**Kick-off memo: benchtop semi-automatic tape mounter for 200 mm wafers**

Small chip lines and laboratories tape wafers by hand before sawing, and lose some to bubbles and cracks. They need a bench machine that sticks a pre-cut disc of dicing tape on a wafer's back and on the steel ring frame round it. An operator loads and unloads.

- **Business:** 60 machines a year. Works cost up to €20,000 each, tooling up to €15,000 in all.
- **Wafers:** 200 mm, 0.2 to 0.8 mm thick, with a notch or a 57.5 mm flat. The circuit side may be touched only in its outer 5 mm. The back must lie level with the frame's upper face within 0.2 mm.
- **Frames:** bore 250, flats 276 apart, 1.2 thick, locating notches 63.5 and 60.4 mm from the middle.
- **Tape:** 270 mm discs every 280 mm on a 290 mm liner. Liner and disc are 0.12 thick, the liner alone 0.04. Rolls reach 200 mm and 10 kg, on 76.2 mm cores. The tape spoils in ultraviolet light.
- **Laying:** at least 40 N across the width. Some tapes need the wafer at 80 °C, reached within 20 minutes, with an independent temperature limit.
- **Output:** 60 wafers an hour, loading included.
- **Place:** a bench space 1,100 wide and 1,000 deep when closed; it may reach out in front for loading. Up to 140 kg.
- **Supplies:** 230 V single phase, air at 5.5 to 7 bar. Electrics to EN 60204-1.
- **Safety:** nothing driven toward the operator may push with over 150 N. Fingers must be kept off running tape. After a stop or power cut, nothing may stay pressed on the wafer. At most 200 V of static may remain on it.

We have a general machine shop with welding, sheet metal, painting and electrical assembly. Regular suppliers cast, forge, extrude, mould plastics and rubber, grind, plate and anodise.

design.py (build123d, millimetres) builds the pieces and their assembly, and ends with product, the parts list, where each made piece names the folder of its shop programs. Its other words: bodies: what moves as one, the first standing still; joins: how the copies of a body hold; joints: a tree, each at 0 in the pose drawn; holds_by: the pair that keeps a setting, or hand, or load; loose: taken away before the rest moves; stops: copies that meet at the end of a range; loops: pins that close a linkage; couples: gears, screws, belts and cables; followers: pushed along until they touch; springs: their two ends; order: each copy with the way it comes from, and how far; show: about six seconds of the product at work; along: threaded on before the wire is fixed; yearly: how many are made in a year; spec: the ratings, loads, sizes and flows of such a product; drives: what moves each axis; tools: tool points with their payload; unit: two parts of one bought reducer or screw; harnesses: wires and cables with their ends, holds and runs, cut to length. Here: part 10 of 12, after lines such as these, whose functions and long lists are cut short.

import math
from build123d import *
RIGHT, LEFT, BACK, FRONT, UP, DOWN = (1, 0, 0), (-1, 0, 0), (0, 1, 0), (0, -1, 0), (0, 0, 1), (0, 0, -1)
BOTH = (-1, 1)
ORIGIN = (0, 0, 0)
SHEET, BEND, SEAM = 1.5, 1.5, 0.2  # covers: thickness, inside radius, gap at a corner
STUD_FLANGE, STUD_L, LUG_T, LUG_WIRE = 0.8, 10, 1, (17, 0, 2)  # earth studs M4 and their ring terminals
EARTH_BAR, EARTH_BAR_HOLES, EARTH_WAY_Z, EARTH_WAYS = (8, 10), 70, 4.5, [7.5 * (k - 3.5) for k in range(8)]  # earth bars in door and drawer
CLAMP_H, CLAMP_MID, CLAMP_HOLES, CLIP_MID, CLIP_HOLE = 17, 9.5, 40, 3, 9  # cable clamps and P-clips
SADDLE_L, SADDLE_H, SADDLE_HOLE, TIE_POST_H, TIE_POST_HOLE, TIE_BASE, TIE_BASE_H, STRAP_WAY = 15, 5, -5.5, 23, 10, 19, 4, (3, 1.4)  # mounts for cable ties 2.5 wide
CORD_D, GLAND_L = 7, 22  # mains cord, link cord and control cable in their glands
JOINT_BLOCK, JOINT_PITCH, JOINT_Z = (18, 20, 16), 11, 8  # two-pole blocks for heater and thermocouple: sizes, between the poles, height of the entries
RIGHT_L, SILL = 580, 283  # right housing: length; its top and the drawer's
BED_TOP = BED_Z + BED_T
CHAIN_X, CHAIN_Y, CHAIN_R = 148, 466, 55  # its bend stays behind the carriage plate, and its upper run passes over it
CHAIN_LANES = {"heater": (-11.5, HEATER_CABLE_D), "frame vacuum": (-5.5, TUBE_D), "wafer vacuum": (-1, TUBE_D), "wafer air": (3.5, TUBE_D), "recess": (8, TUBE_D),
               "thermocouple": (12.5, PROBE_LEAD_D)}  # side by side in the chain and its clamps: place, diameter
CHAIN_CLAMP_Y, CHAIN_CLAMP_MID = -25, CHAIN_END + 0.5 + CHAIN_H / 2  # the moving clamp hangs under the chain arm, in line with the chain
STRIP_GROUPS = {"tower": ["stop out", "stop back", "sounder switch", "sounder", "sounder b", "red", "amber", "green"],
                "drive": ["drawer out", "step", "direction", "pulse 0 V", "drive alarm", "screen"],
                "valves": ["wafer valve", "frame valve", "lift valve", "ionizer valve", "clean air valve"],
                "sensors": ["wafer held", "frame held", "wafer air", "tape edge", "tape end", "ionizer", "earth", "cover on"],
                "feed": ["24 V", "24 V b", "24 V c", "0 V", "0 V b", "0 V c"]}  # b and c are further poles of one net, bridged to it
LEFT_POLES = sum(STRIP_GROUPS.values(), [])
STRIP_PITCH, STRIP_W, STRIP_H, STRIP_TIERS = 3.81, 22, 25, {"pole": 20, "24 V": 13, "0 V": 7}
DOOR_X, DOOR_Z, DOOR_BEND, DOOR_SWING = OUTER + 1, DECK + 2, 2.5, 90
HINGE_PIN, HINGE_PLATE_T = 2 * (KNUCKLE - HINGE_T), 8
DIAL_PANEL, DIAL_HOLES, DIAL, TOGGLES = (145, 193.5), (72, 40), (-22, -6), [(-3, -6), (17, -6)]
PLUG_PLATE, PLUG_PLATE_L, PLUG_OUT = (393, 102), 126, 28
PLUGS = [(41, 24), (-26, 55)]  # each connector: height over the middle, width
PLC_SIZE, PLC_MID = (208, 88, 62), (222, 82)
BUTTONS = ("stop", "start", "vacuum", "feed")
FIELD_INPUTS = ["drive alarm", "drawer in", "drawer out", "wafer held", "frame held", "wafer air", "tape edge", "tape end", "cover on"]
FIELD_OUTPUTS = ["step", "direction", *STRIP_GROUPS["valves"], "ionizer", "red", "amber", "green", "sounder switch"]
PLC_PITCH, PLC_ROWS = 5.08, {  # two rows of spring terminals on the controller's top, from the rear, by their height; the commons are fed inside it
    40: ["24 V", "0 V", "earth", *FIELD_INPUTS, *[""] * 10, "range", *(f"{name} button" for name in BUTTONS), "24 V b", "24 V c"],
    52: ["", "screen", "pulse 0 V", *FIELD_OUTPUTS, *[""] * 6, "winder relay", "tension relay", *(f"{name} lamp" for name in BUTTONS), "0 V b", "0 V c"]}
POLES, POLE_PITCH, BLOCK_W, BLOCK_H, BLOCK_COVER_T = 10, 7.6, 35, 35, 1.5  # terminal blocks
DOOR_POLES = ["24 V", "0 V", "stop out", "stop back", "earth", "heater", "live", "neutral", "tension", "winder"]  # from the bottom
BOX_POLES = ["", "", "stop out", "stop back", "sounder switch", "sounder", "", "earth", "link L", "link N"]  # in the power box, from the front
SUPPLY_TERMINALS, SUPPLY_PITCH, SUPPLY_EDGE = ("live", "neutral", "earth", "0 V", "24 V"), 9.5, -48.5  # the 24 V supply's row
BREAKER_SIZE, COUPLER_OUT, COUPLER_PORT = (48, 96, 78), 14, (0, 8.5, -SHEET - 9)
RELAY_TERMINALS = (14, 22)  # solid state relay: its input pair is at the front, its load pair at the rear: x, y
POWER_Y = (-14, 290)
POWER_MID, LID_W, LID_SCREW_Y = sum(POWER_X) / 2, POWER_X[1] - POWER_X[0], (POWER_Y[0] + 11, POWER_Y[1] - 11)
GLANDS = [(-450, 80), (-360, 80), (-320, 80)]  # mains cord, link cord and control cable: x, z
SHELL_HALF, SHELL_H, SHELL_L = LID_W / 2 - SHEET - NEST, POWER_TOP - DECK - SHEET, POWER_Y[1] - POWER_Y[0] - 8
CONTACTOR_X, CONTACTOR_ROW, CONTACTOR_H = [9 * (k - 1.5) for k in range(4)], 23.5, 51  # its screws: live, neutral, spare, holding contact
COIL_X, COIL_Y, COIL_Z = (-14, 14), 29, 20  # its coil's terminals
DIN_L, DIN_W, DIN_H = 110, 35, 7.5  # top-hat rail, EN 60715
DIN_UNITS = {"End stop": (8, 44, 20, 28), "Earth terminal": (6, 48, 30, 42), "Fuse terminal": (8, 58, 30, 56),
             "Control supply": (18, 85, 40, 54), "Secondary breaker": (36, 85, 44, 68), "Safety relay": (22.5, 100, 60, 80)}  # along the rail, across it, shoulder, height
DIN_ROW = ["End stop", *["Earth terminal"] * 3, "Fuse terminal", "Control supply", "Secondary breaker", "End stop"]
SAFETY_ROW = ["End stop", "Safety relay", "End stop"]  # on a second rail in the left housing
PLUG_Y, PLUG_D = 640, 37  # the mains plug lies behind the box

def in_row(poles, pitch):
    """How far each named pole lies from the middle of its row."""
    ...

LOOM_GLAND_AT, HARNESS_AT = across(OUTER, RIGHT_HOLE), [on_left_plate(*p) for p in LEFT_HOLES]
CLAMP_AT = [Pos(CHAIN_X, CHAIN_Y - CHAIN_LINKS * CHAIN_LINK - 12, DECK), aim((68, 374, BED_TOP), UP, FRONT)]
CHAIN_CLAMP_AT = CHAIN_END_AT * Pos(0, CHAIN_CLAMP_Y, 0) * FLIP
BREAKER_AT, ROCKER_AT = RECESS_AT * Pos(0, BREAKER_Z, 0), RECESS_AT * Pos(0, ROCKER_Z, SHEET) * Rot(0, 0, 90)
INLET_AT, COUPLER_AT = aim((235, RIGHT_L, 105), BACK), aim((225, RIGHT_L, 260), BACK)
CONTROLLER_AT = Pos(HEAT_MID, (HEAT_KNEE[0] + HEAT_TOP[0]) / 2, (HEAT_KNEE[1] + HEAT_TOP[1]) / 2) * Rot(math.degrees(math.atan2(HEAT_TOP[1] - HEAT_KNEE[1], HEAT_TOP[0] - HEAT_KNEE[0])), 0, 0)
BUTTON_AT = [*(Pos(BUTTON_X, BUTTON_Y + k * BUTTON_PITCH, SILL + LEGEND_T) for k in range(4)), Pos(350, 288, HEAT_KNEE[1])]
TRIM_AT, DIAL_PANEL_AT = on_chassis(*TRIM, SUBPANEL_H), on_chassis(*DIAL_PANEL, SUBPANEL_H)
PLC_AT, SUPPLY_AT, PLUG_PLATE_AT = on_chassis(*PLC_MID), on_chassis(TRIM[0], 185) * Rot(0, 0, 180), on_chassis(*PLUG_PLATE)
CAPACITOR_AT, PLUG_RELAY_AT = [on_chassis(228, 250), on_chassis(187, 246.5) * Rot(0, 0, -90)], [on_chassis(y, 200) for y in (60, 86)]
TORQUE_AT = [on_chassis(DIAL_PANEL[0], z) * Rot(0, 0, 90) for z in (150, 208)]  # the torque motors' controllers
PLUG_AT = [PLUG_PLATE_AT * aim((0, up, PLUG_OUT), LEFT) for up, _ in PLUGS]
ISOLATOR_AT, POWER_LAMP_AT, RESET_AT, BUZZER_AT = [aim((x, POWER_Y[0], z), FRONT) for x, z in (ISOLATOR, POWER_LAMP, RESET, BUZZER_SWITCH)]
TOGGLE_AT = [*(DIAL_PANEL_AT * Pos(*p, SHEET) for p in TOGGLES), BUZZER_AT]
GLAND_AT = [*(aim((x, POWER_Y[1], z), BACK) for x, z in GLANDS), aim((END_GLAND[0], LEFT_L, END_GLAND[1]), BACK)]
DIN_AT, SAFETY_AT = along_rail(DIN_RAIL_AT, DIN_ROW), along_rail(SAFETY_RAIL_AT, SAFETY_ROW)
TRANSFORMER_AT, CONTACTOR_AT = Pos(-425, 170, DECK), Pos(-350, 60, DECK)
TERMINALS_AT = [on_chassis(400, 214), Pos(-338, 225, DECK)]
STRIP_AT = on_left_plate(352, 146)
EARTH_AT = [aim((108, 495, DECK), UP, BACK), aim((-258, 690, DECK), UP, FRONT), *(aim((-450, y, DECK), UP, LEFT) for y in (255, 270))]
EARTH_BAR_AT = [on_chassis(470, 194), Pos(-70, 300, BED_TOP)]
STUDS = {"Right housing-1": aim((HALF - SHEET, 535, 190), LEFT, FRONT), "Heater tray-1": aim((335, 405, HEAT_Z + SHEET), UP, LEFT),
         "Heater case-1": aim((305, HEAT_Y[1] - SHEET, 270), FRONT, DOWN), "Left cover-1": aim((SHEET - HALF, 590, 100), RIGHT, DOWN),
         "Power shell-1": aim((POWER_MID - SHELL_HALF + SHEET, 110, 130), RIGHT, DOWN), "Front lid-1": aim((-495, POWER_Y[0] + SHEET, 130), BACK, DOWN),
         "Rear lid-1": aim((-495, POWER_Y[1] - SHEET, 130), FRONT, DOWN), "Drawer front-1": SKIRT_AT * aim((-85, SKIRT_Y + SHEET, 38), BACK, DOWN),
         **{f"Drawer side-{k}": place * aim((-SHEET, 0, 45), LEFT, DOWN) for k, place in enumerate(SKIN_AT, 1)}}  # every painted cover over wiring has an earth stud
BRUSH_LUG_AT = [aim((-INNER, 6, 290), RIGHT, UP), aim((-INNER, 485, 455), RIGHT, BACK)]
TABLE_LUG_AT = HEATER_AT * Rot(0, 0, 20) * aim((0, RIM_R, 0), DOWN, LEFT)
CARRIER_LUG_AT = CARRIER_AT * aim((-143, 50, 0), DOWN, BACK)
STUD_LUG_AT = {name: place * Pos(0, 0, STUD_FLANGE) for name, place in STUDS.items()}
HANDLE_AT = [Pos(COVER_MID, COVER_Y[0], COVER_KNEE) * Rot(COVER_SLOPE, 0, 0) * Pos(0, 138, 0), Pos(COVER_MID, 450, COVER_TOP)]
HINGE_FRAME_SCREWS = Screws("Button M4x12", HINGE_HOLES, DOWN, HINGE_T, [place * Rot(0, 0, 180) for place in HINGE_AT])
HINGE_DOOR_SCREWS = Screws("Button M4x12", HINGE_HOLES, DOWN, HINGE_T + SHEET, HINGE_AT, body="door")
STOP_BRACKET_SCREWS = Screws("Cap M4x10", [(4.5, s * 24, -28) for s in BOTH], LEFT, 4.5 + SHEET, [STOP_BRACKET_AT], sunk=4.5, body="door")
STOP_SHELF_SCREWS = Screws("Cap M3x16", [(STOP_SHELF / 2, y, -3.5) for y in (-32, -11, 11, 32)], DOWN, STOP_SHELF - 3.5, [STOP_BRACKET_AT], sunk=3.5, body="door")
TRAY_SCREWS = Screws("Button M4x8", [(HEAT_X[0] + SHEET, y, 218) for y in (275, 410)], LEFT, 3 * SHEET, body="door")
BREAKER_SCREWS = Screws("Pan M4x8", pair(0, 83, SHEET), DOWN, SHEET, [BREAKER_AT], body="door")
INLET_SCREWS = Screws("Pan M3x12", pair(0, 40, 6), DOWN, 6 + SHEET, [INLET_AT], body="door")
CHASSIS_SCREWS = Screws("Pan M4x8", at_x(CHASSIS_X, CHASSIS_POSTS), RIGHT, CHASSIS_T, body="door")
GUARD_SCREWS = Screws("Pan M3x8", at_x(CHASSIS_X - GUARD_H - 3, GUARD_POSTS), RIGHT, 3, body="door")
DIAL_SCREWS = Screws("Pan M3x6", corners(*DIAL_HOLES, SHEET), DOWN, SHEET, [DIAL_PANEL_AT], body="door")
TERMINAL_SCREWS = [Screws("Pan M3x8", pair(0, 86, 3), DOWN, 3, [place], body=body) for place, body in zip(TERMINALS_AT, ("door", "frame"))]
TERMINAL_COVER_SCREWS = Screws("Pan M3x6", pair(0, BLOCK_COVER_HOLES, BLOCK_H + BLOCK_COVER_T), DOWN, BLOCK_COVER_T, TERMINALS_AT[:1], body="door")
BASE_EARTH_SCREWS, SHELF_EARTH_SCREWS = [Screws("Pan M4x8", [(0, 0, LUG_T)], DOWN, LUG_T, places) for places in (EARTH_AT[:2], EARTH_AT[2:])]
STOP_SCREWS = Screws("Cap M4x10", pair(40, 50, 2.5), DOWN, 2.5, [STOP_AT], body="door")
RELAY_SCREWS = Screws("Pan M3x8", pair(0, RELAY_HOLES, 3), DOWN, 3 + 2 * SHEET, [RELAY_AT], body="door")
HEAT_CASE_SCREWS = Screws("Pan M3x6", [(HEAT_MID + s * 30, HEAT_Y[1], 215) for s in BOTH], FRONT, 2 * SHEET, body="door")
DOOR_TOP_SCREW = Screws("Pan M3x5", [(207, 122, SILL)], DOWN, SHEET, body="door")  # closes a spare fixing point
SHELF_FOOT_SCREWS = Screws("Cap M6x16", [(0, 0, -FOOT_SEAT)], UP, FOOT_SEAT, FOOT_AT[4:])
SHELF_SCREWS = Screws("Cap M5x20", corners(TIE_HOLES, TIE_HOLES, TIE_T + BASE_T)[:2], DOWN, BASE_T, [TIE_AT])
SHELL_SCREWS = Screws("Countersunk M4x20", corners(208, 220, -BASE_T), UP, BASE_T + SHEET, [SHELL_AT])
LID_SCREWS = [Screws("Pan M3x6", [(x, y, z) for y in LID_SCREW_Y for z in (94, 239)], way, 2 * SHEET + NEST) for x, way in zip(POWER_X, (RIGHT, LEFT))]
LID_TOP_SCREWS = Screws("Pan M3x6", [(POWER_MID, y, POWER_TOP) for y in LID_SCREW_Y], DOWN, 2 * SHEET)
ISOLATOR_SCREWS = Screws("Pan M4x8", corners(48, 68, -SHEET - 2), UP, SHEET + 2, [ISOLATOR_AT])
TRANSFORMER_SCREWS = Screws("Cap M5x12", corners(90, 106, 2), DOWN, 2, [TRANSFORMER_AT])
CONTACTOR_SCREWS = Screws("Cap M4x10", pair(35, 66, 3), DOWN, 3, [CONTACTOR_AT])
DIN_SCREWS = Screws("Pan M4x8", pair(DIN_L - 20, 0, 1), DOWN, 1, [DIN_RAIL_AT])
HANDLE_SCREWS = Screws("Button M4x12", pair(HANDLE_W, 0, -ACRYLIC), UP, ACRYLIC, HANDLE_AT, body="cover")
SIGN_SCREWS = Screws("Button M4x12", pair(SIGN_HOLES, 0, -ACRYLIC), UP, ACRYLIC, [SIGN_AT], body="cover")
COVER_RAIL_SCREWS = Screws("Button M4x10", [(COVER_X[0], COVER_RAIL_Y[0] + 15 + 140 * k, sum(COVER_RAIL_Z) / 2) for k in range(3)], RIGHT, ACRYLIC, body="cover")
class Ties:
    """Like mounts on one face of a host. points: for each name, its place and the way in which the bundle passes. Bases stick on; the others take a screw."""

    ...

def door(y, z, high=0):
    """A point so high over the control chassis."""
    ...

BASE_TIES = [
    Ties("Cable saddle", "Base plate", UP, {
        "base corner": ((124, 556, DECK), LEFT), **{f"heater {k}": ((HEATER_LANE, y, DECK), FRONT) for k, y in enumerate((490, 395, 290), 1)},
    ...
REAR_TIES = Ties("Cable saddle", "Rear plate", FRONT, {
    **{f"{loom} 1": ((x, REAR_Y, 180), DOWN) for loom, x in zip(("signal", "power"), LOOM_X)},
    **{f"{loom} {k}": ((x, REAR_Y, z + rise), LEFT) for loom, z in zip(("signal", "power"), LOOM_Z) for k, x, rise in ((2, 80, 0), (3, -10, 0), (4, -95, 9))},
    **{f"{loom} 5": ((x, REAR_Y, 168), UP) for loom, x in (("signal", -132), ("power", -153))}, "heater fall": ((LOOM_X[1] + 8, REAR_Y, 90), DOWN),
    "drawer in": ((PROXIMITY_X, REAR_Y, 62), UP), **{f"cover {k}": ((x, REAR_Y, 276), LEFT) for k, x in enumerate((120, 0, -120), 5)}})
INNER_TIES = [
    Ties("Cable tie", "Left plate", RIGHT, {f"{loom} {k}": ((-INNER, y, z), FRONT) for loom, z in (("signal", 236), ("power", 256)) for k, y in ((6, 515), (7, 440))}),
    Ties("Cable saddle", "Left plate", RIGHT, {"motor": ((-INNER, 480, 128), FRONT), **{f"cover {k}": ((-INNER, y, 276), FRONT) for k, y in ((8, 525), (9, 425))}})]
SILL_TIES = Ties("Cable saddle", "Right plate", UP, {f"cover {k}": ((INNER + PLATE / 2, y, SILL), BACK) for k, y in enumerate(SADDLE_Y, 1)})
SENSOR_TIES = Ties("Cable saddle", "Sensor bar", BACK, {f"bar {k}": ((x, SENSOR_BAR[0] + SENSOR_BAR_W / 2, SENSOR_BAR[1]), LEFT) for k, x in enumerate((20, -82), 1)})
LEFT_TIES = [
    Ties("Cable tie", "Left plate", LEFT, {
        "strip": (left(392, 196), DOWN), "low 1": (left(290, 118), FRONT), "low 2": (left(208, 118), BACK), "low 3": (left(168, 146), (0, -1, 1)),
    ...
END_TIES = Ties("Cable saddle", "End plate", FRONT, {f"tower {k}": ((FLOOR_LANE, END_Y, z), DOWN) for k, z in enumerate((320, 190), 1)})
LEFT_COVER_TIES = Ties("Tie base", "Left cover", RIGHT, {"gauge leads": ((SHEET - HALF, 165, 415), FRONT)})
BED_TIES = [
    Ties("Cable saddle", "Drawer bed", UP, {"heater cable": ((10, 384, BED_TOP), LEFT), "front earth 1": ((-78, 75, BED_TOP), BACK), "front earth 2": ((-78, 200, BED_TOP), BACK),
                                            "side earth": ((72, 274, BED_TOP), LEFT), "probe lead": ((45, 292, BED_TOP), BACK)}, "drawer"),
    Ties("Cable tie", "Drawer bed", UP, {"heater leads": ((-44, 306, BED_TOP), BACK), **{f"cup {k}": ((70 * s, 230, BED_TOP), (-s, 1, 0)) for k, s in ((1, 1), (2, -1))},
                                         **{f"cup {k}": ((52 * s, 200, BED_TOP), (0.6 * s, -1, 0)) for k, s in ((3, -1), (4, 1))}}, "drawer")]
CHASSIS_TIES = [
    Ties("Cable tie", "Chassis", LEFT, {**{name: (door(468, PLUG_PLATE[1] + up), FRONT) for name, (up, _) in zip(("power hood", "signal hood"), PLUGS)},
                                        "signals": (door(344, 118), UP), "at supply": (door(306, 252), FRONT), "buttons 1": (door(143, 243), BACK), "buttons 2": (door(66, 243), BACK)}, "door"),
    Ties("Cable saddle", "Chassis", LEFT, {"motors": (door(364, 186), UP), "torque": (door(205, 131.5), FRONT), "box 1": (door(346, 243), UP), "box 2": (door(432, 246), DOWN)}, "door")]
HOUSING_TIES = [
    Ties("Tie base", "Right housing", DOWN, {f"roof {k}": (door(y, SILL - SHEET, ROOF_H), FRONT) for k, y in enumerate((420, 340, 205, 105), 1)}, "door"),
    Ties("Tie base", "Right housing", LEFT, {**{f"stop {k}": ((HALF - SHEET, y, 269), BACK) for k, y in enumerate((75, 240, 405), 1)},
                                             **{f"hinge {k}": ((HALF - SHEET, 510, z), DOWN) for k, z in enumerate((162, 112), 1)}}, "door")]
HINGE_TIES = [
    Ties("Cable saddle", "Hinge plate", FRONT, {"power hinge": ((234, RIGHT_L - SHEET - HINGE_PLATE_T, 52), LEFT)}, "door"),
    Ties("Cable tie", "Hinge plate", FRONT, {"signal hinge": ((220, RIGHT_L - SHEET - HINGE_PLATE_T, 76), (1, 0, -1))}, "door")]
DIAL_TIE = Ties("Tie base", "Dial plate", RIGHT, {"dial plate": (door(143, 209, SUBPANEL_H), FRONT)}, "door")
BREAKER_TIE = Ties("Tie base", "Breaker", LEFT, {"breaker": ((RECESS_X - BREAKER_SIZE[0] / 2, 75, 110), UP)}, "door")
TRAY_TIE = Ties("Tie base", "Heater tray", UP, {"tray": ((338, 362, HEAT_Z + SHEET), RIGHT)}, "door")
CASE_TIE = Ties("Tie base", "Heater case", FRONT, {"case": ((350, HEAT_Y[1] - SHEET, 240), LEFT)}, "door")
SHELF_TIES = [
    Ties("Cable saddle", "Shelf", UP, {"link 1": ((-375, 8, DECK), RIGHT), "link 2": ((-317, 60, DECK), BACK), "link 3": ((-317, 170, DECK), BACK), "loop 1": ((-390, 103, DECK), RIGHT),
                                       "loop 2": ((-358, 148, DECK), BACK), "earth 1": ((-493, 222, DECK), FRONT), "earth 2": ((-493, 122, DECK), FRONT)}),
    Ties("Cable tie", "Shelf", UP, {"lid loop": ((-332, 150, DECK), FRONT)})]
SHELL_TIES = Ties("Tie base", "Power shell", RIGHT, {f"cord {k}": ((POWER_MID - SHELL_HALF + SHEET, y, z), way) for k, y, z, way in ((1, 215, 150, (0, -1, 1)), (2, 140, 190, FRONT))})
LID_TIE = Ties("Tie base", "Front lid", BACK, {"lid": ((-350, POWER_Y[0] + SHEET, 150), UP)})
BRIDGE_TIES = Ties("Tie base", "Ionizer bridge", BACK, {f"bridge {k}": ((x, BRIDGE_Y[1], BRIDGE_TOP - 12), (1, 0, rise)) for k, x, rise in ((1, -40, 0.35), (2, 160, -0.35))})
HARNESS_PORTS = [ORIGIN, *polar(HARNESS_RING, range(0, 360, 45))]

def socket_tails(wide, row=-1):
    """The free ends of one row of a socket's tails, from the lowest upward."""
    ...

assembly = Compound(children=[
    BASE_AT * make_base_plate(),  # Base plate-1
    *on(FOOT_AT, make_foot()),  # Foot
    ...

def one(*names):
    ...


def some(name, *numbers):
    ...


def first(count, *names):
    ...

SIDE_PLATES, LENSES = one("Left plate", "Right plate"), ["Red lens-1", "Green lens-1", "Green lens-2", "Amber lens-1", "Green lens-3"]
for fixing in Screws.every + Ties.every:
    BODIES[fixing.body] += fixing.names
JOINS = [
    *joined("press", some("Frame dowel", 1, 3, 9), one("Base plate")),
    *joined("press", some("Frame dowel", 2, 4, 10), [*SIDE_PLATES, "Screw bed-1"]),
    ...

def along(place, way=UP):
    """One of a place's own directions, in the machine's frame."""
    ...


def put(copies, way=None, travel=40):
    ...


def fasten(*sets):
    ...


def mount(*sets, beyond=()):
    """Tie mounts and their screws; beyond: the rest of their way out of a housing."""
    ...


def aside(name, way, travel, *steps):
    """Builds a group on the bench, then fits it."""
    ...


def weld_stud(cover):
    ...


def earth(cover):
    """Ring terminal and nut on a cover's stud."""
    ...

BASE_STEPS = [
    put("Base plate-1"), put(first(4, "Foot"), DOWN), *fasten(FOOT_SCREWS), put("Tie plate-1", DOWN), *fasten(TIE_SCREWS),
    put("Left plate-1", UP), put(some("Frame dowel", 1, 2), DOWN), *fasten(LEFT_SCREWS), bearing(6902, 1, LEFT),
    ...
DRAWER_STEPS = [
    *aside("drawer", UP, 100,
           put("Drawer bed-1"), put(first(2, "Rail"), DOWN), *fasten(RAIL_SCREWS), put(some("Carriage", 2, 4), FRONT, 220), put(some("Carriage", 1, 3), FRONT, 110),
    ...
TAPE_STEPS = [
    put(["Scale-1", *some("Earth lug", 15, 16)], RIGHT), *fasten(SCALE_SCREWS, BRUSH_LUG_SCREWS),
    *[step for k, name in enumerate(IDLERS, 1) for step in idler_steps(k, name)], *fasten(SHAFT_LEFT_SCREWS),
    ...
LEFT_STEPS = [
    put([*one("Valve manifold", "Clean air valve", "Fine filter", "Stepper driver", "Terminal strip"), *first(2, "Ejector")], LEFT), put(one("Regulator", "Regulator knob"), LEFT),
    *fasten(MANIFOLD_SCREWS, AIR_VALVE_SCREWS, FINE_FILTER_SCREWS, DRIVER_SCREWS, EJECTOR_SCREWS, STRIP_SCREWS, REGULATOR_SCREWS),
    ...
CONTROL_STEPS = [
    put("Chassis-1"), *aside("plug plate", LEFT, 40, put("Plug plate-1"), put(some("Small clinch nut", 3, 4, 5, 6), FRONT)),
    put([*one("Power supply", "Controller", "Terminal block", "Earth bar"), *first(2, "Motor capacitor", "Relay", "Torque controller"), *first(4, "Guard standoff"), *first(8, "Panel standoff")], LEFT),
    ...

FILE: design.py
DOOR_STEPS = [
    put("Right housing-1"),
    {**put("Hinge plate-1", DOWN, SILL), "turn": {"at": [DOOR_X + 5, RIGHT_L - SHEET - HINGE_PLATE_T, DOOR_Z], "axis": list(DOWN), "angle": 50}},
    put("Recess box-1", BACK), put(first(4, "Weld standoff"), LEFT), weld_stud("Right housing-1"),
    put(first(2, "Small clinch nut"), FRONT), put(first(4, "Clinch nut"), LEFT), put("Small clinch nut-25", DOWN), *fasten(DOOR_TOP_SCREW), *earth("Right housing-1"), put("Stop grommet-1", RIGHT),
    *mount(*HOUSING_TIES, beyond=[[0, 0, -40], [-100, 0, 0]]), *mount(*HINGE_TIES, beyond=[[0, -40, 40], [-100, 0, 0]]),
    put("Rocker switch-1", FRONT), put("Mains inlet-1", BACK, 80), put("Cord connector-1", BACK), *fasten(INLET_SCREWS),
    {"group": "air coupler", "steps": [put("Air coupler-1"), put("Coupler elbow-1", DOWN)]}, {"put": ["@air coupler"], "path": [[0, -26, 0], [0, 0, -10], [-90, 0, 0]]}, put("Coupler nut-1", BACK),
    put("Button plate-1", UP), put(first(4, "Push button") + LENSES[:4], UP), put(first(4, "Button nut"), DOWN, 24),
    put("Door lock-1", FRONT), put("Button nut-6", BACK, 24), put("Lock cam-1", BACK),
    *aside("controls", LEFT, 120, *CONTROL_STEPS), *fasten(CHASSIS_SCREWS), {"put": ["Breaker-1"], "path": [[0, 14, 0], [-90, 0, 0]]}, *fasten(BREAKER_SCREWS),
    *mount(BREAKER_TIE),
    put("Stop bracket-1", RIGHT), *fasten(STOP_BRACKET_SCREWS), put("Stop shelf-1", UP, 8), *fasten(STOP_SHELF_SCREWS),
    put("Stop base-1", UP), *fasten(STOP_SCREWS), put(one("Stop lid", "Stop collar", "Stop head") + first(4, "Stop lid screw"), UP),
    *aside("heater hanger", UP, 110, put("Heater hanger-1"), put(some("Small clinch nut", 7, 8), DOWN)),
    *aside("heater tray", UP, 110, put("Heater tray-1"), weld_stud("Heater tray-1"), put(some("Small clinch nut", 9, 10), FRONT), *earth("Heater tray-1"), *mount(TRAY_TIE)),
    *fasten(TRAY_SCREWS), put("Box grommet-1", RIGHT, 20), put("Solid state relay-1", UP, 60), *fasten(RELAY_SCREWS),
    *aside("heater case", UP, 120, put("Heater case-1"), put("Heater cheek-1", LEFT), put("Heater cheek-2", RIGHT), weld_stud("Heater case-1"), *earth("Heater case-1"), *mount(CASE_TIE),
           put(one("Temperature controller", "Temperature display"), along(CONTROLLER_AT), 70),
           put("Temperature controller clip-1", along(CONTROLLER_AT, DOWN), 62), put(["Push button-5", LENSES[4], "Thumbwheel switch-1"], UP), put("Button nut-5", DOWN, 24)),
    *fasten(HEAT_CASE_SCREWS), put("Terminal cover-1", LEFT), *fasten(TERMINAL_COVER_SCREWS),
    # The housing now stands beside the frame, as when swung open: both looms are plugged in and tied, and the guard goes on.
    put(one("Motor connector", "Signal connector"), BACK, 15), put("Guard-1", LEFT), *fasten(GUARD_SCREWS), put(first(2, "Fixed leaf", "Door leaf"), BACK), *fasten(HINGE_DOOR_SCREWS),
]
POWER_STEPS = [
    put("Shelf-1"), put(some("Foot", 5, 6, 7, 8), DOWN), *fasten(SHELF_FOOT_SCREWS), put("DIN rail-1", UP), *fasten(DIN_SCREWS),
    *[put(f"{name}-{DIN_ROW[:k + 1].count(name)}", RIGHT, DIN_L) for k, name in enumerate(DIN_ROW)], put([*one("Transformer", "Contactor"), "Terminal block-2", *some("Earth lug", 3, 4)], UP),
    *fasten(TRANSFORMER_SCREWS, CONTACTOR_SCREWS, TERMINAL_SCREWS[1], SHELF_EARTH_SCREWS), *mount(*SHELF_TIES),
    *aside("power shell", UP, 140, put("Power shell-1"), put("Power side-1", DOWN), weld_stud("Power shell-1"), put(some("Clinch nut", 5, 6, 7, 8), UP),
           put(some("Small clinch nut", 11, 12, 13, 14), RIGHT), put(some("Small clinch nut", 15, 16, 17, 18), LEFT), put(some("Small clinch nut", 19, 20), DOWN),
           *earth("Power shell-1"), *mount(SHELL_TIES)), *fasten(SHELL_SCREWS),
    *aside("rear lid", BACK, 40, put("Rear lid-1"), weld_stud("Rear lid-1"), *earth("Rear lid-1"), put(first(3, "Gland"), BACK), put(first(3, "Gland nut"), FRONT)),
    *aside("front lid", FRONT, 100, put("Front lid-1"), weld_stud("Front lid-1"), *earth("Front lid-1"), *mount(LID_TIE), put(["Isolator-1", "Toggle switch-3", "Toggle lever-3"], BACK),
           put(one("Isolator plate", "Isolator handle"), FRONT), *fasten(ISOLATOR_SCREWS),
           put([*one("Power lamp", "Power lamp lens", "Reset button", "Reset cap"), "Toggle nut-3"], FRONT, 50), put(first(2, "Pilot nut"), BACK, 50)),
    *fasten(*LID_SCREWS, LID_TOP_SCREWS),
]
ORDER = [
    *BASE_STEPS, *DRAWER_STEPS, *TAPE_STEPS, *LEFT_STEPS,
    *aside("door", RIGHT, 120, *DOOR_STEPS), *fasten(HINGE_FRAME_SCREWS),
    *aside("power box", LEFT, 60, *POWER_STEPS), *fasten(SHELF_SCREWS), put("Mains plug-1", BACK),
    put(one("Tape roll", "Take-up core"), RIGHT, 320), {"put": ["Tape web-1"], "in_place": "threaded"},
    *aside("cover", UP, 450, put("Hood-1"), put("Left wall-1", LEFT), put("Right wall-1", RIGHT), put([*first(3, "Cover lug"), "Switch actuator-1"], DOWN),
           put("Cover rail-1", RIGHT, 100), *fasten(COVER_RAIL_SCREWS), put("Handle-1", along(HANDLE_AT[0])),
           put(["Handle-2", "Status sign-1", "Status drum-1"], UP), put(HANDLE_SCREWS.names[:2], along(HANDLE_AT[0], DOWN)), put(HANDLE_SCREWS.names[2:], DOWN), *fasten(SIGN_SCREWS),
           put("Winder shield-1", DOWN, 160)),
]


# ---- Wiring and tubes
def spot(place, point=ORIGIN):
    return [round(v, 2) for v in (place * Pos(point)).position]


def terminals(on, by, place, out, pins, **more):
    """Single wire ends on a unit. pins and out are in the unit's own coordinates; a pin is named after its net."""
    pins = {name: p for name, p in pins.items() if name}
    middle = sum((Vector(p) for p in pins.values()), Vector()) / len(pins)
    return {"on": on, "by": by, "at": spot(place, middle), "out": along(place, out), "pins": {name: spot(place, p) for name, p in pins.items()}, **more}


def socket(on, by, place, mouth, out, row=RIGHT, **more):
    return {"on": on, "by": by, "at": spot(place, mouth), "out": along(place, out), "row": along(place, row), **more}


def outlet(on, place, mouth, out, by="fitting", **more):
    """Where a tube leaves its push-in fitting, or a unit's own lead leaves the unit."""
    return {"on": on, "by": by, "at": spot(place, mouth), "out": along(place, out), **more}


def inline(by, at, out, mate, row=RIGHT, **more):
    return {"by": by, "at": list(at), "out": list(out), "row": list(row), "mates": mate, **more}


def on_lug(k, on, **more):
    """The crimp of an earth ring terminal."""
    place = [*EARTH_AT, *STUD_LUG_AT.values(), *BRUSH_LUG_AT, TABLE_LUG_AT, CARRIER_LUG_AT][k - 1]
    return outlet(on, place, LUG_WIRE, RIGHT, "ring M4", drawn=f"Earth lug-{k}", **more)


def on_stud(cover, **more):
    k = list(STUDS).index(f"{cover}-1") + 1
    return on_lug(len(EARTH_AT) + k, f"Earth stud-{k}", **more)


def on_earth_bar(k, side, *ways, **more):
    """Ways of the bar in the door (1) or on the drawer bed (2), one wire to each."""
    return terminals(f"Earth bar-{k}", "ferrule", EARTH_BAR_AT[k - 1], (side, 0, 0), {str(n): (side * EARTH_BAR[0] / 2, EARTH_WAYS[n - 1], EARTH_WAY_Z) for n in ways}, **more)


def on_block(k, side, *nets, **more):
    """Forks under the screws on one side of the block in the door (1) or in the power box (2); a screw takes two, back to back."""
    poles = in_row((DOOR_POLES, BOX_POLES)[k - 1], POLE_PITCH)
    return terminals(f"Terminal block-{k}", "fork M3", TERMINALS_AT[k - 1], (side, 0, 0), {net: (12 * side, poles[net], 22) for net in nets}, row=along(TERMINALS_AT[k - 1]), **more)


def on_joint_block(copy, place, side, nets, by="ferrule", **more):
    return terminals(copy, by, place, (side, 0, 0), {net: (side * JOINT_BLOCK[0] / 2, y, JOINT_Z) for net, y in in_row(nets, JOINT_PITCH).items()}, **more)


def on_rail_unit(copy, side, nets, pitch=8, below=12, **more):
    """Terminals on one side of a unit on a top-hat rail, so far under its shoulder."""
    name, _, k = copy.rpartition("-")
    place = [place for place, there in zip(DIN_AT + SAFETY_AT, DIN_ROW + SAFETY_ROW) if there == name][int(k) - 1]
    _, across_rail, shoulder, _ = DIN_UNITS[name]
    return terminals(copy, "ferrule", place, (0, side, 0), {net: (x, side * across_rail / 2, shoulder - below) for net, x in in_row(nets, pitch).items()}, **more)


def on_strip(side, poles, plus=(), minus=(), **more):
    """Front (1) or rear (-1) entries of the terminal strip, and those of its 24 V and 0 V bars under the poles plus and minus."""
    rows = in_row(LEFT_POLES, STRIP_PITCH)
    entries = [*((pole, pole, "pole") for pole in poles), *((f"{bar} at {pole}", pole, bar) for bar, under in (("24 V", plus), ("0 V", minus)) for pole in under)]
    return terminals("Terminal strip-1", "ferrule", STRIP_AT, (side, 0, 0), {name: (side * STRIP_W / 2, rows[pole], STRIP_TIERS[tier]) for name, pole, tier in entries}, **more)


def on_controller(start, stop):
    """The used entries of both rows, between two columns."""
    return terminals("Controller-1", "ferrule", PLC_AT, BACK, {net: (in_row(row, PLC_PITCH)[net], PLC_SIZE[1] / 2, z) for z, row in PLC_ROWS.items() for net in row[start:stop] if net})


def on_tails(k, poles, nets):
    """Sleeved solder tails of the motor socket (0) or the signal socket (1); the poles count from the bottom, across both rows."""
    tails = [tail for both in zip(*(socket_tails(PLUGS[k][1], row) for row in BOTH)) for tail in both]
    return terminals(("Motor socket-1", "Signal socket-1")[k], "solder", PLUG_AT[k], DOWN, {net: tails[poles.index(net)] for net in nets if net})


def on_supply(*nets):
    return terminals("Power supply-1", "ferrule", SUPPLY_AT, FRONT, {net: (in_row(SUPPLY_TERMINALS, SUPPLY_PITCH)[net], SUPPLY_EDGE, 21) for net in nets})


def on_relay_case(copy, place, side, nets):
    """The input (-1) or load (1) screws of the solid state relay or of a torque controller."""
    return terminals(copy, "fork M4", place, (0, side, 0), {net: (s * RELAY_TERMINALS[0], side * RELAY_TERMINALS[1], 23) for s, net in zip(BOTH, nets)}, row=along(place))


def row_of(on, by, place, middle, out, nets, pitch, row=RIGHT, **more):
    """Evenly spaced terminals of a unit."""
    return terminals(on, by, place, out, {net: Vector(middle) + Vector(row) * x for net, x in in_row(nets, pitch).items()}, **more)


def tied(d, *names, **more):
    """Cable ties round a bundle of that diameter, on the mounts of those names."""
    mounts = {name: (t, copy, place) for t in Ties.every for name, copy, place in zip(t.points, t.names, t.places)}
    return {name: {"tie": copy, "at": spot(place, (0, 0, Ties.HEIGHT[t.piece] + d / 2)), "along": along(place, RIGHT), **more} for name in names for t, copy, place in [mounts[name]]}


def series(name, start, stop):
    return [f"{name} {k}" for k in range(start, stop + 1)]


def gripped(by, place, point, way, **more):
    return {"by": by, "at": spot(place, point), "along": along(place, way), **more}


def breakout(at, way):
    return {"at": list(at), "along": list(way)}


def in_gland(k, **more):
    return gripped(f"Gland-{k}", GLAND_AT[k - 1], (0, 0, 15), UP, **more)


def way_of(k, way, *heights):
    """Points on the axis of one way of a harness gland, so high over the left plate."""
    return [spot(HARNESS_AT[k - 1], (*HARNESS_PORTS[way][:2], high)) for high in heights]

def chain_clamps(line):
    """The clamps of one line: before the drag chain, behind it, and on the drawer bed."""
    x = CHAIN_LANES[line][0]
    return {f"{line} fixed": gripped("Cable clamp-1", CLAMP_AT[0], (x, 0, CLAMP_MID), BACK), f"{line} moving": gripped("Chain clamp-1", CHAIN_CLAMP_AT, (x, 0, CHAIN_CLAMP_MID), FRONT),
            f"{line} on bed": gripped("Cable clamp-2", CLAMP_AT[1], (x, 0, CLAMP_MID), FRONT)}


def through_chain(line):
    """The runs between those clamps."""
    x = CHAIN_LANES[line][0]
    long = 2 * CHAIN_Y - CLAMP_AT[0].position.Y - CHAIN_CLAMP_AT.position.Y + math.pi * CHAIN_R
    return [laid(f"{line} fixed", round(long), f"{line} moving", chain=True),
            laid(f"{line} moving", spot(CHAIN_CLAMP_AT, (x, 7, CHAIN_CLAMP_MID)), (CHAIN_X - 15 + 0.7 * x, 385 - 0.7 * x, BED_TOP - 3), f"{line} on bed")]


def laid(*via, **more):
    """A run through ends, holds and points. A number behind an end or hold is the free length to the next, where that needs slack."""
    return {"via": via, **more}


def dressed(*via, **more):
    """A run that is bent by hand along its points, which give its length."""
    return laid(*via, dressed=True, **more)


def net_of(pin):
    return pin.removesuffix(" b").removesuffix(" c")


def wire(net, size, amps, *stops):
    """Wires of one net from end to end. A stop is "end.pin", or only the end if the pin bears the net's name."""
    pins = [stop if "." in stop else f"{stop}.{net}" for stop in stops]
    return [[net_of(net), a, b, size, amps] for a, b in zip(pins, pins[1:])]


def wires(nets, size, amps, *stops):
    return [one_wire for net in nets for one_wire in wire(net, size, amps, *stops)]


def cable(kind, d, start, end, *cores):
    """cores: net, pin at the start, pin at the end, colour, amps."""
    return {"kind": kind, "d": d, "from": start, "to": end, **({"cores": [[net, str(a), str(b), *rest] for net, a, b, *rest in cores]} if cores else {})}


def sensor_cores(net):
    """A three-wire sensor, to its pole of the terminal strip and the bars under it."""
    return [("24 V", 1, f"24 V at {net}", "brown", 0.04), ("0 V", 2, f"0 V at {net}", "blue", 0.04), (net, 3, net, "black", 0.01)]


def pin_to_pin(cores):
    """The same cores from a unit to its plug, where each keeps its number."""
    return [(net, pin, pin, *rest) for net, pin, _, *rest in cores]


def free_length(start, points, end):
    """The length of a fair curve from one end or hold through the points to the next."""
    way = [Vector(*p) for p in (start["at"], *points, end["at"])]
    tangents = []
    for stop, sense, chord in ((start, 1, way[1] - way[0]), (end, -1, way[-1] - way[-2])):
        tangents.append(Vector(*stop["out"]) * sense if "out" in stop else Vector(*stop["along"]) * math.copysign(1, chord.dot(Vector(*stop["along"]))))
    return math.ceil(round(Edge.make_spline(way, [t.normalized() * 1.15 for t in tangents], scale=False).length, 1))


def cut_to_length(run, stops):
    """The run with a free length behind each end and hold."""
    marks, via = [k for k, step in enumerate(run["via"]) if isinstance(step, str)], []
    for a, b in zip(marks, marks[1:]):
        start, *between, end = run["via"][a:b + 1]
        points, given = [list(step) for step in between if not isinstance(step, int)], [step for step in between if isinstance(step, int)]
        via += [start, *(given or [0 if run.get("dressed") else free_length(stops[start], points, stops[end])]), *points]
    return {**run, "via": [*via, run["via"][-1]]}


def harness(name, after, ends, holds, runs, single=(), cables=()):
    return {"name": name, "after": after, "ends": ends, "holds": holds, "runs": [cut_to_length(run, ends | holds) for run in runs], "wires": sum(single, []), "cables": list(cables)}


# Black is 230 V and the transformer's side, red 100 V in the machine, blue 24 V and signals. All single wires are fine-stranded and rated 300/500 V.
MAINS, MAINS_N, EARTH, BRANCH_EARTH = "1.5 mm2 black", "1.5 mm2 light blue", "1.5 mm2 green-yellow", "0.75 mm2 green-yellow"
AC, MOTOR_AC, MOTOR_EARTH, DC_FEED, DC, SIGNAL = "0.75 mm2 red", "0.5 mm2 red", "0.5 mm2 green-yellow", "0.75 mm2 blue", "0.5 mm2 blue", "0.25 mm2 blue"
SUPPLY, LINE, STOP_LOOP, SOUNDER, PROBE = ["24 V", "0 V"], ["live", "neutral"], ["stop out", "stop back"], ["sounder switch", "sounder"], ["K+", "K-"]
PULSES = dict(zip(STRIP_GROUPS["drive"][1:], ("white", "green", "brown", "yellow", "grey")))
PULSE_KIND, PULSE_D, PROBE_KIND = "4x0.14 screened", 4.2, "2x0.22 twisted type K extension"  # both as robot cable where the door or the drawer moves them
PROBE_CORES = [(net, net, net, colour, 0) for net, colour in zip(PROBE, ("green", "white"))]
SIGNAL_POLES = ["24 V", "24 V b", "0 V", "0 V b", *STOP_LOOP, "earth", "screen", "pulse 0 V", *FIELD_OUTPUTS, *FIELD_INPUTS]  # 30 of the signal connector's 36
MOTOR_POLES = ["earth", "neutral", "heater", "", "live", "guarded live", "", "", "tension", "tension aux", "", "", "winder", "winder aux"]
SIGNAL_AMPS = {**dict.fromkeys(SIGNAL_POLES, 0.01), **dict.fromkeys([*FIELD_OUTPUTS[2:], "earth"], 0.1), **dict.fromkeys([*STOP_LOOP, "ionizer"], 0.25), **dict.fromkeys(SIGNAL_POLES[:4], 1.1)}
SIGNAL_SIZE = {**dict.fromkeys(SIGNAL_POLES, SIGNAL), **dict.fromkeys(SIGNAL_POLES[:4], DC), "earth": MOTOR_EARTH}
TORQUE_MOTORS = ("winder", "tension")  # the order of their relays, controllers and capacitors

# ---- Wiring of the power box
SHELF_DONE, LINK = SHELF_TIES[-1].screws[0].names[0], ["link L", "link N"]
CORD_COLOURS = ("brown", "blue", "green-yellow")
BENCH = CORD_D / 2


def on_contactor(side, nets, start=0):
    """Its line (-1) or load (1) screws, each of which takes two wires."""
    return terminals("Contactor-1", "ferrule", CONTACTOR_AT, UP, {net: (x, side * CONTACTOR_ROW, CONTACTOR_H) for net, x in zip(nets, CONTACTOR_X[start:])})


def on_isolator(side, nets):
    return row_of("Isolator-1", "ferrule", ISOLATOR_AT, (0, 28 * side, -62), (0, side, 0), nets, 18)


def pair_of(name, amps, *stops):
    return wire(f"{name} L", MAINS, amps, *stops) + wire(f"{name} N", MAINS_N, amps, *stops)


POWER_BOX_WIRING = [
    harness("Transformer wiring", SHELF_DONE, {
        "isolator": on_isolator(-1, ["isolated L", "isolated N"]), "contactor line": on_contactor(-1, ["isolated L", "isolated N"]), "contactor load": on_contactor(1, ["primary L", "primary N"]),
        "primary": row_of("Transformer-1", "ferrule", TRANSFORMER_AT, (24, -10, 114), FRONT, ["primary L", "primary N"], 12),
        "secondary": row_of("Transformer-1", "ferrule", TRANSFORMER_AT, (-12, -10, 114), FRONT, ["secondary N", "secondary L"], 12),
        "neutral bond": row_of("Transformer-1", "ferrule", TRANSFORMER_AT, (-30, 10, 114), BACK, ["earth"], 12), "shelf": on_lug(4, "Shelf-1"),  # bridged to the 100 V neutral
        "breaker in": on_rail_unit("Secondary breaker-1", 1, ["secondary N", "secondary L"], 18), "breaker out": on_rail_unit("Secondary breaker-1", -1, LINK[::-1], 18),
        "fuse in": on_rail_unit("Fuse terminal-1", -1, ["isolated L"]), "fuse out": on_rail_unit("Fuse terminal-1", 1, ["fused L"]),
        "supply live": on_rail_unit("Control supply-1", -1, ["fused L", ""]), "supply neutral": on_rail_unit("Control supply-1", -1, ["", "isolated N"]),
        "rail earth": on_rail_unit("Earth terminal-3", -1, ["earth"]), "block": on_block(2, 1, "earth", *LINK)},
        {**tied(6.2, *series("link", 1, 3)), "control feed": breakout((-420, -4, 104), LEFT)},
        [laid("isolator", 150, (-432, 48, 122), (-395, 42, 135), (-365, 37, 125), "contactor line"),
         dressed("contactor load", (-359, 83.5, 146), (-401, 120, 146), "primary"), dressed("secondary", (-437, 130, 146), (-418, 113, 125), (-418, 113, 71.5), "breaker in"),
         dressed("neutral bond", (-455, 240, 146), (-490, 270, 70), (-490, 270, 35), "shelf"),
         dressed("contactor line", (-359, 36.5, 104), (-380, -4, 104), "control feed"), dressed("control feed", (-441, -6, 104), (-441, -6, 67.5), "supply neutral"),
         dressed("control feed", (-458, -4, 104), (-458, 4, 57.5), "fuse in"), dressed("fuse out", (-458, 100, 57.5), (-449, 100, 98), (-449, -6, 98), (-449, -6, 67.5), "supply live"),
         dressed("breaker out", (-418, -6, 71.5), (-405, -6, 42), (-392, 8, 40), "link 1"), dressed("rail earth", (-465, 12, 57.5), (-465, 4, 40), (-400, 4, 40), "link 1"),
         dressed("link 1", (-317, 8, 40), "link 2", "link 3", (-313, 225, 42), (-297, 240, 48), (-297, 251.6, 56), "block", cover="ties")],
        [pair_of("isolated", 2.3, "isolator", "contactor line"), pair_of("primary", 2.2, "contactor load", "primary"), pair_of("secondary", 4.2, "secondary", "breaker in"),
         pair_of("link", 4.2, "breaker out", "block"), wire("earth", EARTH, 0, "rail earth", "block"), wire("earth", EARTH, 0, "neutral bond", "shelf.1"),
         wire("isolated L", MAINS, 0.1, "contactor line", "fuse in"), wire("isolated N", MAINS_N, 0.1, "contactor line", "supply neutral"),
         wire("fused L", "0.75 mm2 black", 0.1, "fuse out", "supply live")]),
    harness("Stop circuit", SHELF_DONE, {
        "supply": on_rail_unit("Control supply-1", 1, ["stop out", "stop 0 V"]), "block": on_block(2, -1, *STOP_LOOP, *SOUNDER),
        "coil": terminals("Contactor-1", "ferrule", CONTACTOR_AT, BACK, {net: (x, COIL_Y, COIL_Z) for net, x in zip(("stop 0 V", "coil"), COIL_X)}),
        "holding in": on_contactor(-1, ["stop back"], 3), "holding out": on_contactor(1, ["coil"], 3),
        "reset": row_of("Reset button-1", "ferrule", RESET_AT, (0, 0, -42), DOWN, ["stop back", "coil"], 10),
        "lamp": row_of("Power lamp-1", "ferrule", POWER_LAMP_AT, (0, 0, -42), DOWN, ["coil", "stop 0 V"], 10),
        "toggle": row_of("Toggle switch-3", "solder", BUZZER_AT, (0, 0, -13), DOWN, SOUNDER, 4.5, BACK)},
        {**tied(3, "loop 1"), **tied(4.2, "loop 2"), **tied(4.6, "lid loop", "lid"), "at contactor": breakout((-358, 125, 39), BACK), "to lid": breakout((-358, 166, 39), BACK),
         "on lid": breakout((-350, -6, 166), UP)},
        [dressed("supply", (-445, 106, 67.5), (-440, 104, 38.5), "loop 1", (-358, 103, 39), "at contactor", "loop 2", "to lid", (-360, 205, 39), (-376, 212, 44), (-376, 217.4, 56), "block"),
         dressed("at contactor", (-350, 108, 52), "coil"), dressed("at contactor", (-340, 114, 50), (-336.5, 108, 100), (-336.5, 83.5, 100), "holding out"),
         dressed("at contactor", (-338, 115, 48), (-322, 108, 100), (-322, 36.5, 102), (-336.5, 36.5, 102), "holding in"), dressed("to lid", (-350, 176, 44), (-332, 176, 57), "lid loop"),
         laid("lid loop", 250, (-310, 110, 62), (-302, 85, 120), (-312, 25, 118), (-344, 0, 112), "lid", cover="spiral"),
         dressed("lid", "on lid", (-342, 46, 175), (-321, 46, 144), "reset"), dressed("on lid", (-350, -6, 195), (-342, 46, 200), (-321, 46, 214), "lamp"),
         dressed("on lid", (-352, 16, 182), (-368, 16, 182), "toggle")],
        [wire("stop out", DC, 0.25, "supply", "block"), wire("stop back", DC, 0.25, "block", "holding in", "reset"), wire("coil", DC, 0.25, "coil", "holding out", "reset", "lamp"),
         wire("stop 0 V", DC, 0.25, "supply", "coil", "lamp"), wires(SOUNDER, DC, 0.05, "block", "toggle")]),
    harness("Power box earth", SHELL_SCREWS.names[0], {
        "shelf": on_lug(3, "Shelf-1"), "shell": on_stud("Power shell"), "front lid": on_stud("Front lid"), "rear lid": on_stud("Rear lid"),
        **{f"rear {k}": on_rail_unit(f"Earth terminal-{k}", 1, ["earth"]) for k in (1, 2, 3)}, "front 2": on_rail_unit("Earth terminal-2", -1, ["earth"])},
        tied(5, "earth 1", "earth 2"),
        [dressed("shelf", (-493, 255, 36), "earth 1", "earth 2", (-493, 104, 39.5), (-477, 94, 57.5), "rear 1"), dressed("earth 2", (-493, 108, 39.5), (-471, 102, 44), (-471, 96, 57.5), "rear 2"),
         laid("rear lid", 165, (-505, 280, 85), (-510, 245, 95), (-508, 262, 50), "earth 1"),
         dressed("shell", (-517.8, 110, 85), (-465, 100, 85), (-465, 100, 57.5), "rear 3"), laid("front lid", 125, (-497, -2, 85), (-485, 14, 90), (-473, -2, 72), "front 2")],
        [wire("earth", EARTH, 0, f"{lug}.1", terminal) for lug, terminal in (("shelf", "rear 1"), ("rear lid", "rear 2"), ("shell", "rear 3"), ("front lid", "front 2"))]),
    harness("Mains cord", "@rear lid", {
        "plug": {"on": "Mains plug-1", "by": "mould", "at": [GLANDS[0][0], PLUG_Y, PLUG_D / 2], "out": list(FRONT)},
        "jacket": {"by": "strip", "at": [POWER_MID - SHELL_HALF + SHEET + TIE_BASE_H + CORD_D / 2, 122, 190], "along": list(FRONT)},
        "isolator": on_isolator(1, ["mains L", "mains N"]), "rail earth": on_rail_unit("Earth terminal-1", -1, ["earth"])},
        {"gland": in_gland(1), **tied(CORD_D, "cord 1", "cord 2")},
        [laid("plug", 2100, *[(x, y, BENCH) for x, y in ((-450, 500), (-485, 440), (-520, 500), (-520, 710), (-555, 765), (-590, 710), (-590, 460), (-625, 405), (-660, 460), (-660, 760),
                                                           (-600, 830), (-450, 830), (-395, 760), (-400, 480))], "gland"),
         laid("gland", (GLANDS[0][0], 280, GLANDS[0][1]), (-485, 246, 108), "cord 1", "cord 2", "jacket"),
         laid("jacket", 185, (-505, 90, 205), (-485, 85, 255), (-450, 58, 255), "isolator", cover="sleeve"),
         laid("jacket", 250, (-508, 70, 170), (-505, 62, 100), (-508, 25, 50), (-490, -2, 48), "rail earth")],  # the earth core lets go last
        [wire("mains L", "1.5 mm2 brown", 2.3, "jacket.1", "isolator"), wire("mains N", "1.5 mm2 blue", 2.3, "jacket.2", "isolator"), wire("earth", EARTH, 0, "jacket.3", "rail earth")],
        [cable("3x1.5 mains cable", CORD_D, "plug", "jacket", *zip(("mains L", "mains N", "earth"), (1, 2, 3), (1, 2, 3), CORD_COLOURS, (2.3, 2.3, 0)))]),
    harness("Link cord", SHELL_SCREWS.names[0], {
        "block": on_block(2, -1, "earth", *LINK), "jacket": {"by": "strip", "at": [GLANDS[1][0], POWER_Y[1] - 14, GLANDS[1][1]], "along": list(FRONT)},
        "connector": outlet("Mains inlet-1", INLET_AT, (0, 0, 53), UP, "C13", drawn="Cord connector-1", after=SHELF_SCREWS.names[0])},
        {"gland": in_gland(2)},
        [laid("jacket", 100, (-362, 245, 90), (-392, 240, 72), (-385, 252, 57), "block"), laid("jacket", "gland"),
         laid("gland", 1400, *[(x, y, BENCH) for x, y in ((-362, 480), (-362, 700), (-300, 850), (-160, 935), (20, 935), (170, 845))], "connector")],
        [wire(net, f"1.5 mm2 {colour}", amps, f"jacket.{k}", "block") for k, (net, colour, amps) in enumerate(zip([*LINK, "earth"], CORD_COLOURS, (4.2, 4.2, 0)), 1)],
        [cable("3x1.5 mains cable", CORD_D, "jacket", "connector", *zip([*LINK, "earth"], (1, 2, 3), (1, 2, 3), CORD_COLOURS, (4.2, 4.2, 0)))]),
]

# ---- Wiring of the right housing
CHASSIS_DONE, ROOF_Z, TRUNK_Z, TRUNK_H, BUTTON_Z = CHASSIS_TIES[-1].screws[0].names[0], SILL - 9.5, 166, 46, 243
HOUSING_DONE = BREAKER_TIE.names[0]  # the chassis is wired on the bench, and its tails are connected once it stands in the housing
BUTTON_YS = dict(zip(BUTTONS, (place.position.Y for place in BUTTON_AT)))
CONTROL_ENDS = {"controller supply": on_controller(0, 3), "controller rear": on_controller(3, 9), "controller middle": on_controller(9, 15)}
SET_VALUES = ("winder feed", "winder rest", "tension trim")  # each has a trimmer for 60 Hz and one for 50 Hz
EVENTS = [f"set point {bit}" for bit in (1, 2, 4, 8)]


def on_breaker(side, nets):
    wide, high, deep = BREAKER_SIZE
    return row_of("Breaker-1", "ferrule", BREAKER_AT, (0, side * high / 2, 5 - deep), (0, side, 0), nets, wide / 2, after=HOUSING_DONE)


def on_plug_relay(k, side, x, nets):
    return row_of(f"Relay-{k + 1}", "ferrule", PLUG_RELAY_AT[k], (x, 22 * side, 12), (0, side, 0), nets, 6)


def on_temperature_controller(x, nets):
    """One of the three columns of terminals on its back."""
    return row_of("Temperature controller-1", "ferrule", CONTROLLER_AT, (x, 0, -60), DOWN, nets, 6.5, BACK)


def socket_half(net):
    return "lower tails" if SIGNAL_POLES.index(net) < 16 else "upper tails"


DOOR_WIRING = [
    harness("Control wiring", CHASSIS_DONE, {
        "lower tails": on_tails(1, SIGNAL_POLES, SIGNAL_POLES[:16]), "upper tails": on_tails(1, SIGNAL_POLES, SIGNAL_POLES[16:]), **CONTROL_ENDS,
        "block": on_block(1, 1, *DOOR_POLES[:5]), "supply": on_supply(*SUPPLY), "feed": on_block(1, -1, *SUPPLY), "board": {"board": "Trimmer board-1", "ref": "J1"}},
        {**tied(10, "signals"), **tied(5, "at supply"), "rise": breakout(door(344, 148, 36), UP), "at block": breakout(door(344, 186, 38), UP),
         **{f"over {name}": breakout(door(end["at"][1] + 12, TRUNK_Z, TRUNK_H), FRONT) for name, end in list(CONTROL_ENDS.items())[:2]}},
        [dressed("lower tails", door(344, 62, PLUG_OUT), "signals"), dressed("upper tails", door(344, 83, PLUG_OUT), "signals"),
         dressed("signals", "rise", door(344, TRUNK_Z, TRUNK_H), "over controller supply", "over controller rear", cover="ties"),
         *[dressed(f"over controller {start}", door(end["at"][1], TRUNK_Z, TRUNK_H), name) for start, (name, end) in zip(("supply", "rear", "rear"), CONTROL_ENDS.items())],
         dressed("rise", "at block", door(346, 195, 34), door(358, 195, 24), "block"),
         dressed("at block", door(335, 212, TRUNK_H), door(335, 252, 26), "at supply", door(279, 252, 21), "supply", cover="ties"),
         dressed("rise", door(350, 169, 50), door(436, 169, 50), door(436, 183.6, 24), "feed"),
         laid("over controller supply", 95, door(284, 180, 38), door(290, 212, 38), "board", cover="twisted")],
        [*[wire(net, SIGNAL_SIZE[net], SIGNAL_AMPS[net], socket_half(net), f"block.{net_of(net)}") for net in SIGNAL_POLES[:7]],
         *[wire(net, SIGNAL, SIGNAL_AMPS[net], socket_half(net), name) for name, end in CONTROL_ENDS.items() for net in SIGNAL_POLES[7:] if net in end["pins"]],
         wires(SUPPLY, DC_FEED, 2.2, "supply", "feed"), wires(SUPPLY, DC, 0.8, "supply", "controller supply"), wire("earth", MOTOR_EARTH, 0, "block", "controller supply"),
         wire("24 V>+24V", SIGNAL, 0.02, "controller supply.24 V", "board.1"), wire("0 V>GND", SIGNAL, 0.02, "controller supply.0 V", "board.2")]),
    harness("Set values", CHASSIS_DONE, {
        "board": {"board": "Trimmer board-1", "ref": "J2"},
        "frequency switch": terminals("Toggle switch-2", "solder", TOGGLE_AT[1], DOWN, {net: (5 * (k - 1), y, -13) for k, name in enumerate(SET_VALUES)
                                                                                        for net, y in ((f"SET{2 * k + 1}", 4.5), (name, 0), (f"SET{2 * k + 2}", -4.5))}),
        "dial": row_of("Potentiometer-1", "solder", DIAL_PANEL_AT, (DIAL[0], DIAL[1] + 11, -12), BACK, ["+5V", "tension dial", "GND"], 5, UP),
        "winder choice": on_plug_relay(0, 1, 0, SET_VALUES[:2]), "tension choice": on_plug_relay(1, 1, 0, [SET_VALUES[2], "tension dial"]),
        **{f"{name} common": on_plug_relay(k, -1, -7, [f"{name} set"]) for k, name in enumerate(TORQUE_MOTORS)},
        **{f"{name} input": on_relay_case(f"Torque controller-{k + 1}", TORQUE_AT[k], -1, ["GND", f"{name} set"]) for k, name in enumerate(TORQUE_MOTORS)}},
        {**tied(5.2, "dial plate", after=DIAL_SCREWS.names[0]), "at dial": breakout(door(178, 221, 50), FRONT), "at switch": breakout(door(128, 209, 56), FRONT),
         "over relays": breakout(door(101, 221, 34), RIGHT), "beside relays": breakout(door(102, 180, 12), DOWN)},
        [dressed("board", door(252.5, 200, 38), door(212, 221, 40), "at dial", door(158, 209, 58.4), "dial plate", "at switch", door(118, 221, 50), door(101, 221, 50), "over relays", cover="ties"),
         dressed("at dial", door(167, 217, 52), "dial"), dressed("at switch", door(124, 203, 34), door(128, 187.5, 33), "frequency switch"),
         dressed("over relays", door(100, 236, 16), door(86, 236, 12), "tension choice"), dressed("over relays", door(100, 236, 18), door(72, 236, 17), door(60, 236, 12), "winder choice"),
         dressed("over relays", door(100, 208, 24), "tension input"), dressed("over relays", door(101.5, 216, 12), "beside relays"),
         dressed("beside relays", door(103, 158, 16), door(104, 150, 25), "winder input"), dressed("beside relays", door(102, 164, 12), door(93, 164, 12), "tension common"),
         dressed("beside relays", door(102, 158, 8), door(67, 158, 8), door(67, 166, 12), "winder common")],
        [*[wire(f"SET{k}", SIGNAL, 0.001, f"board.{k}", "frequency switch") for k in range(1, 7)], wire("+5V", SIGNAL, 0.001, "board.7", "dial"), wire("GND", SIGNAL, 0.001, "board.8", "dial"),
         wire("GND", SIGNAL, 0.001, "board.9", "tension input", "winder input"), wires(SET_VALUES[:2], SIGNAL, 0.001, "frequency switch", "winder choice"),
         wire(SET_VALUES[2], SIGNAL, 0.001, "frequency switch", "tension choice"), wire("tension dial", SIGNAL, 0.001, "dial", "tension choice"),
         *[wire(f"{name} set", SIGNAL, 0.001, f"{name} common", f"{name} input") for name in TORQUE_MOTORS]]),
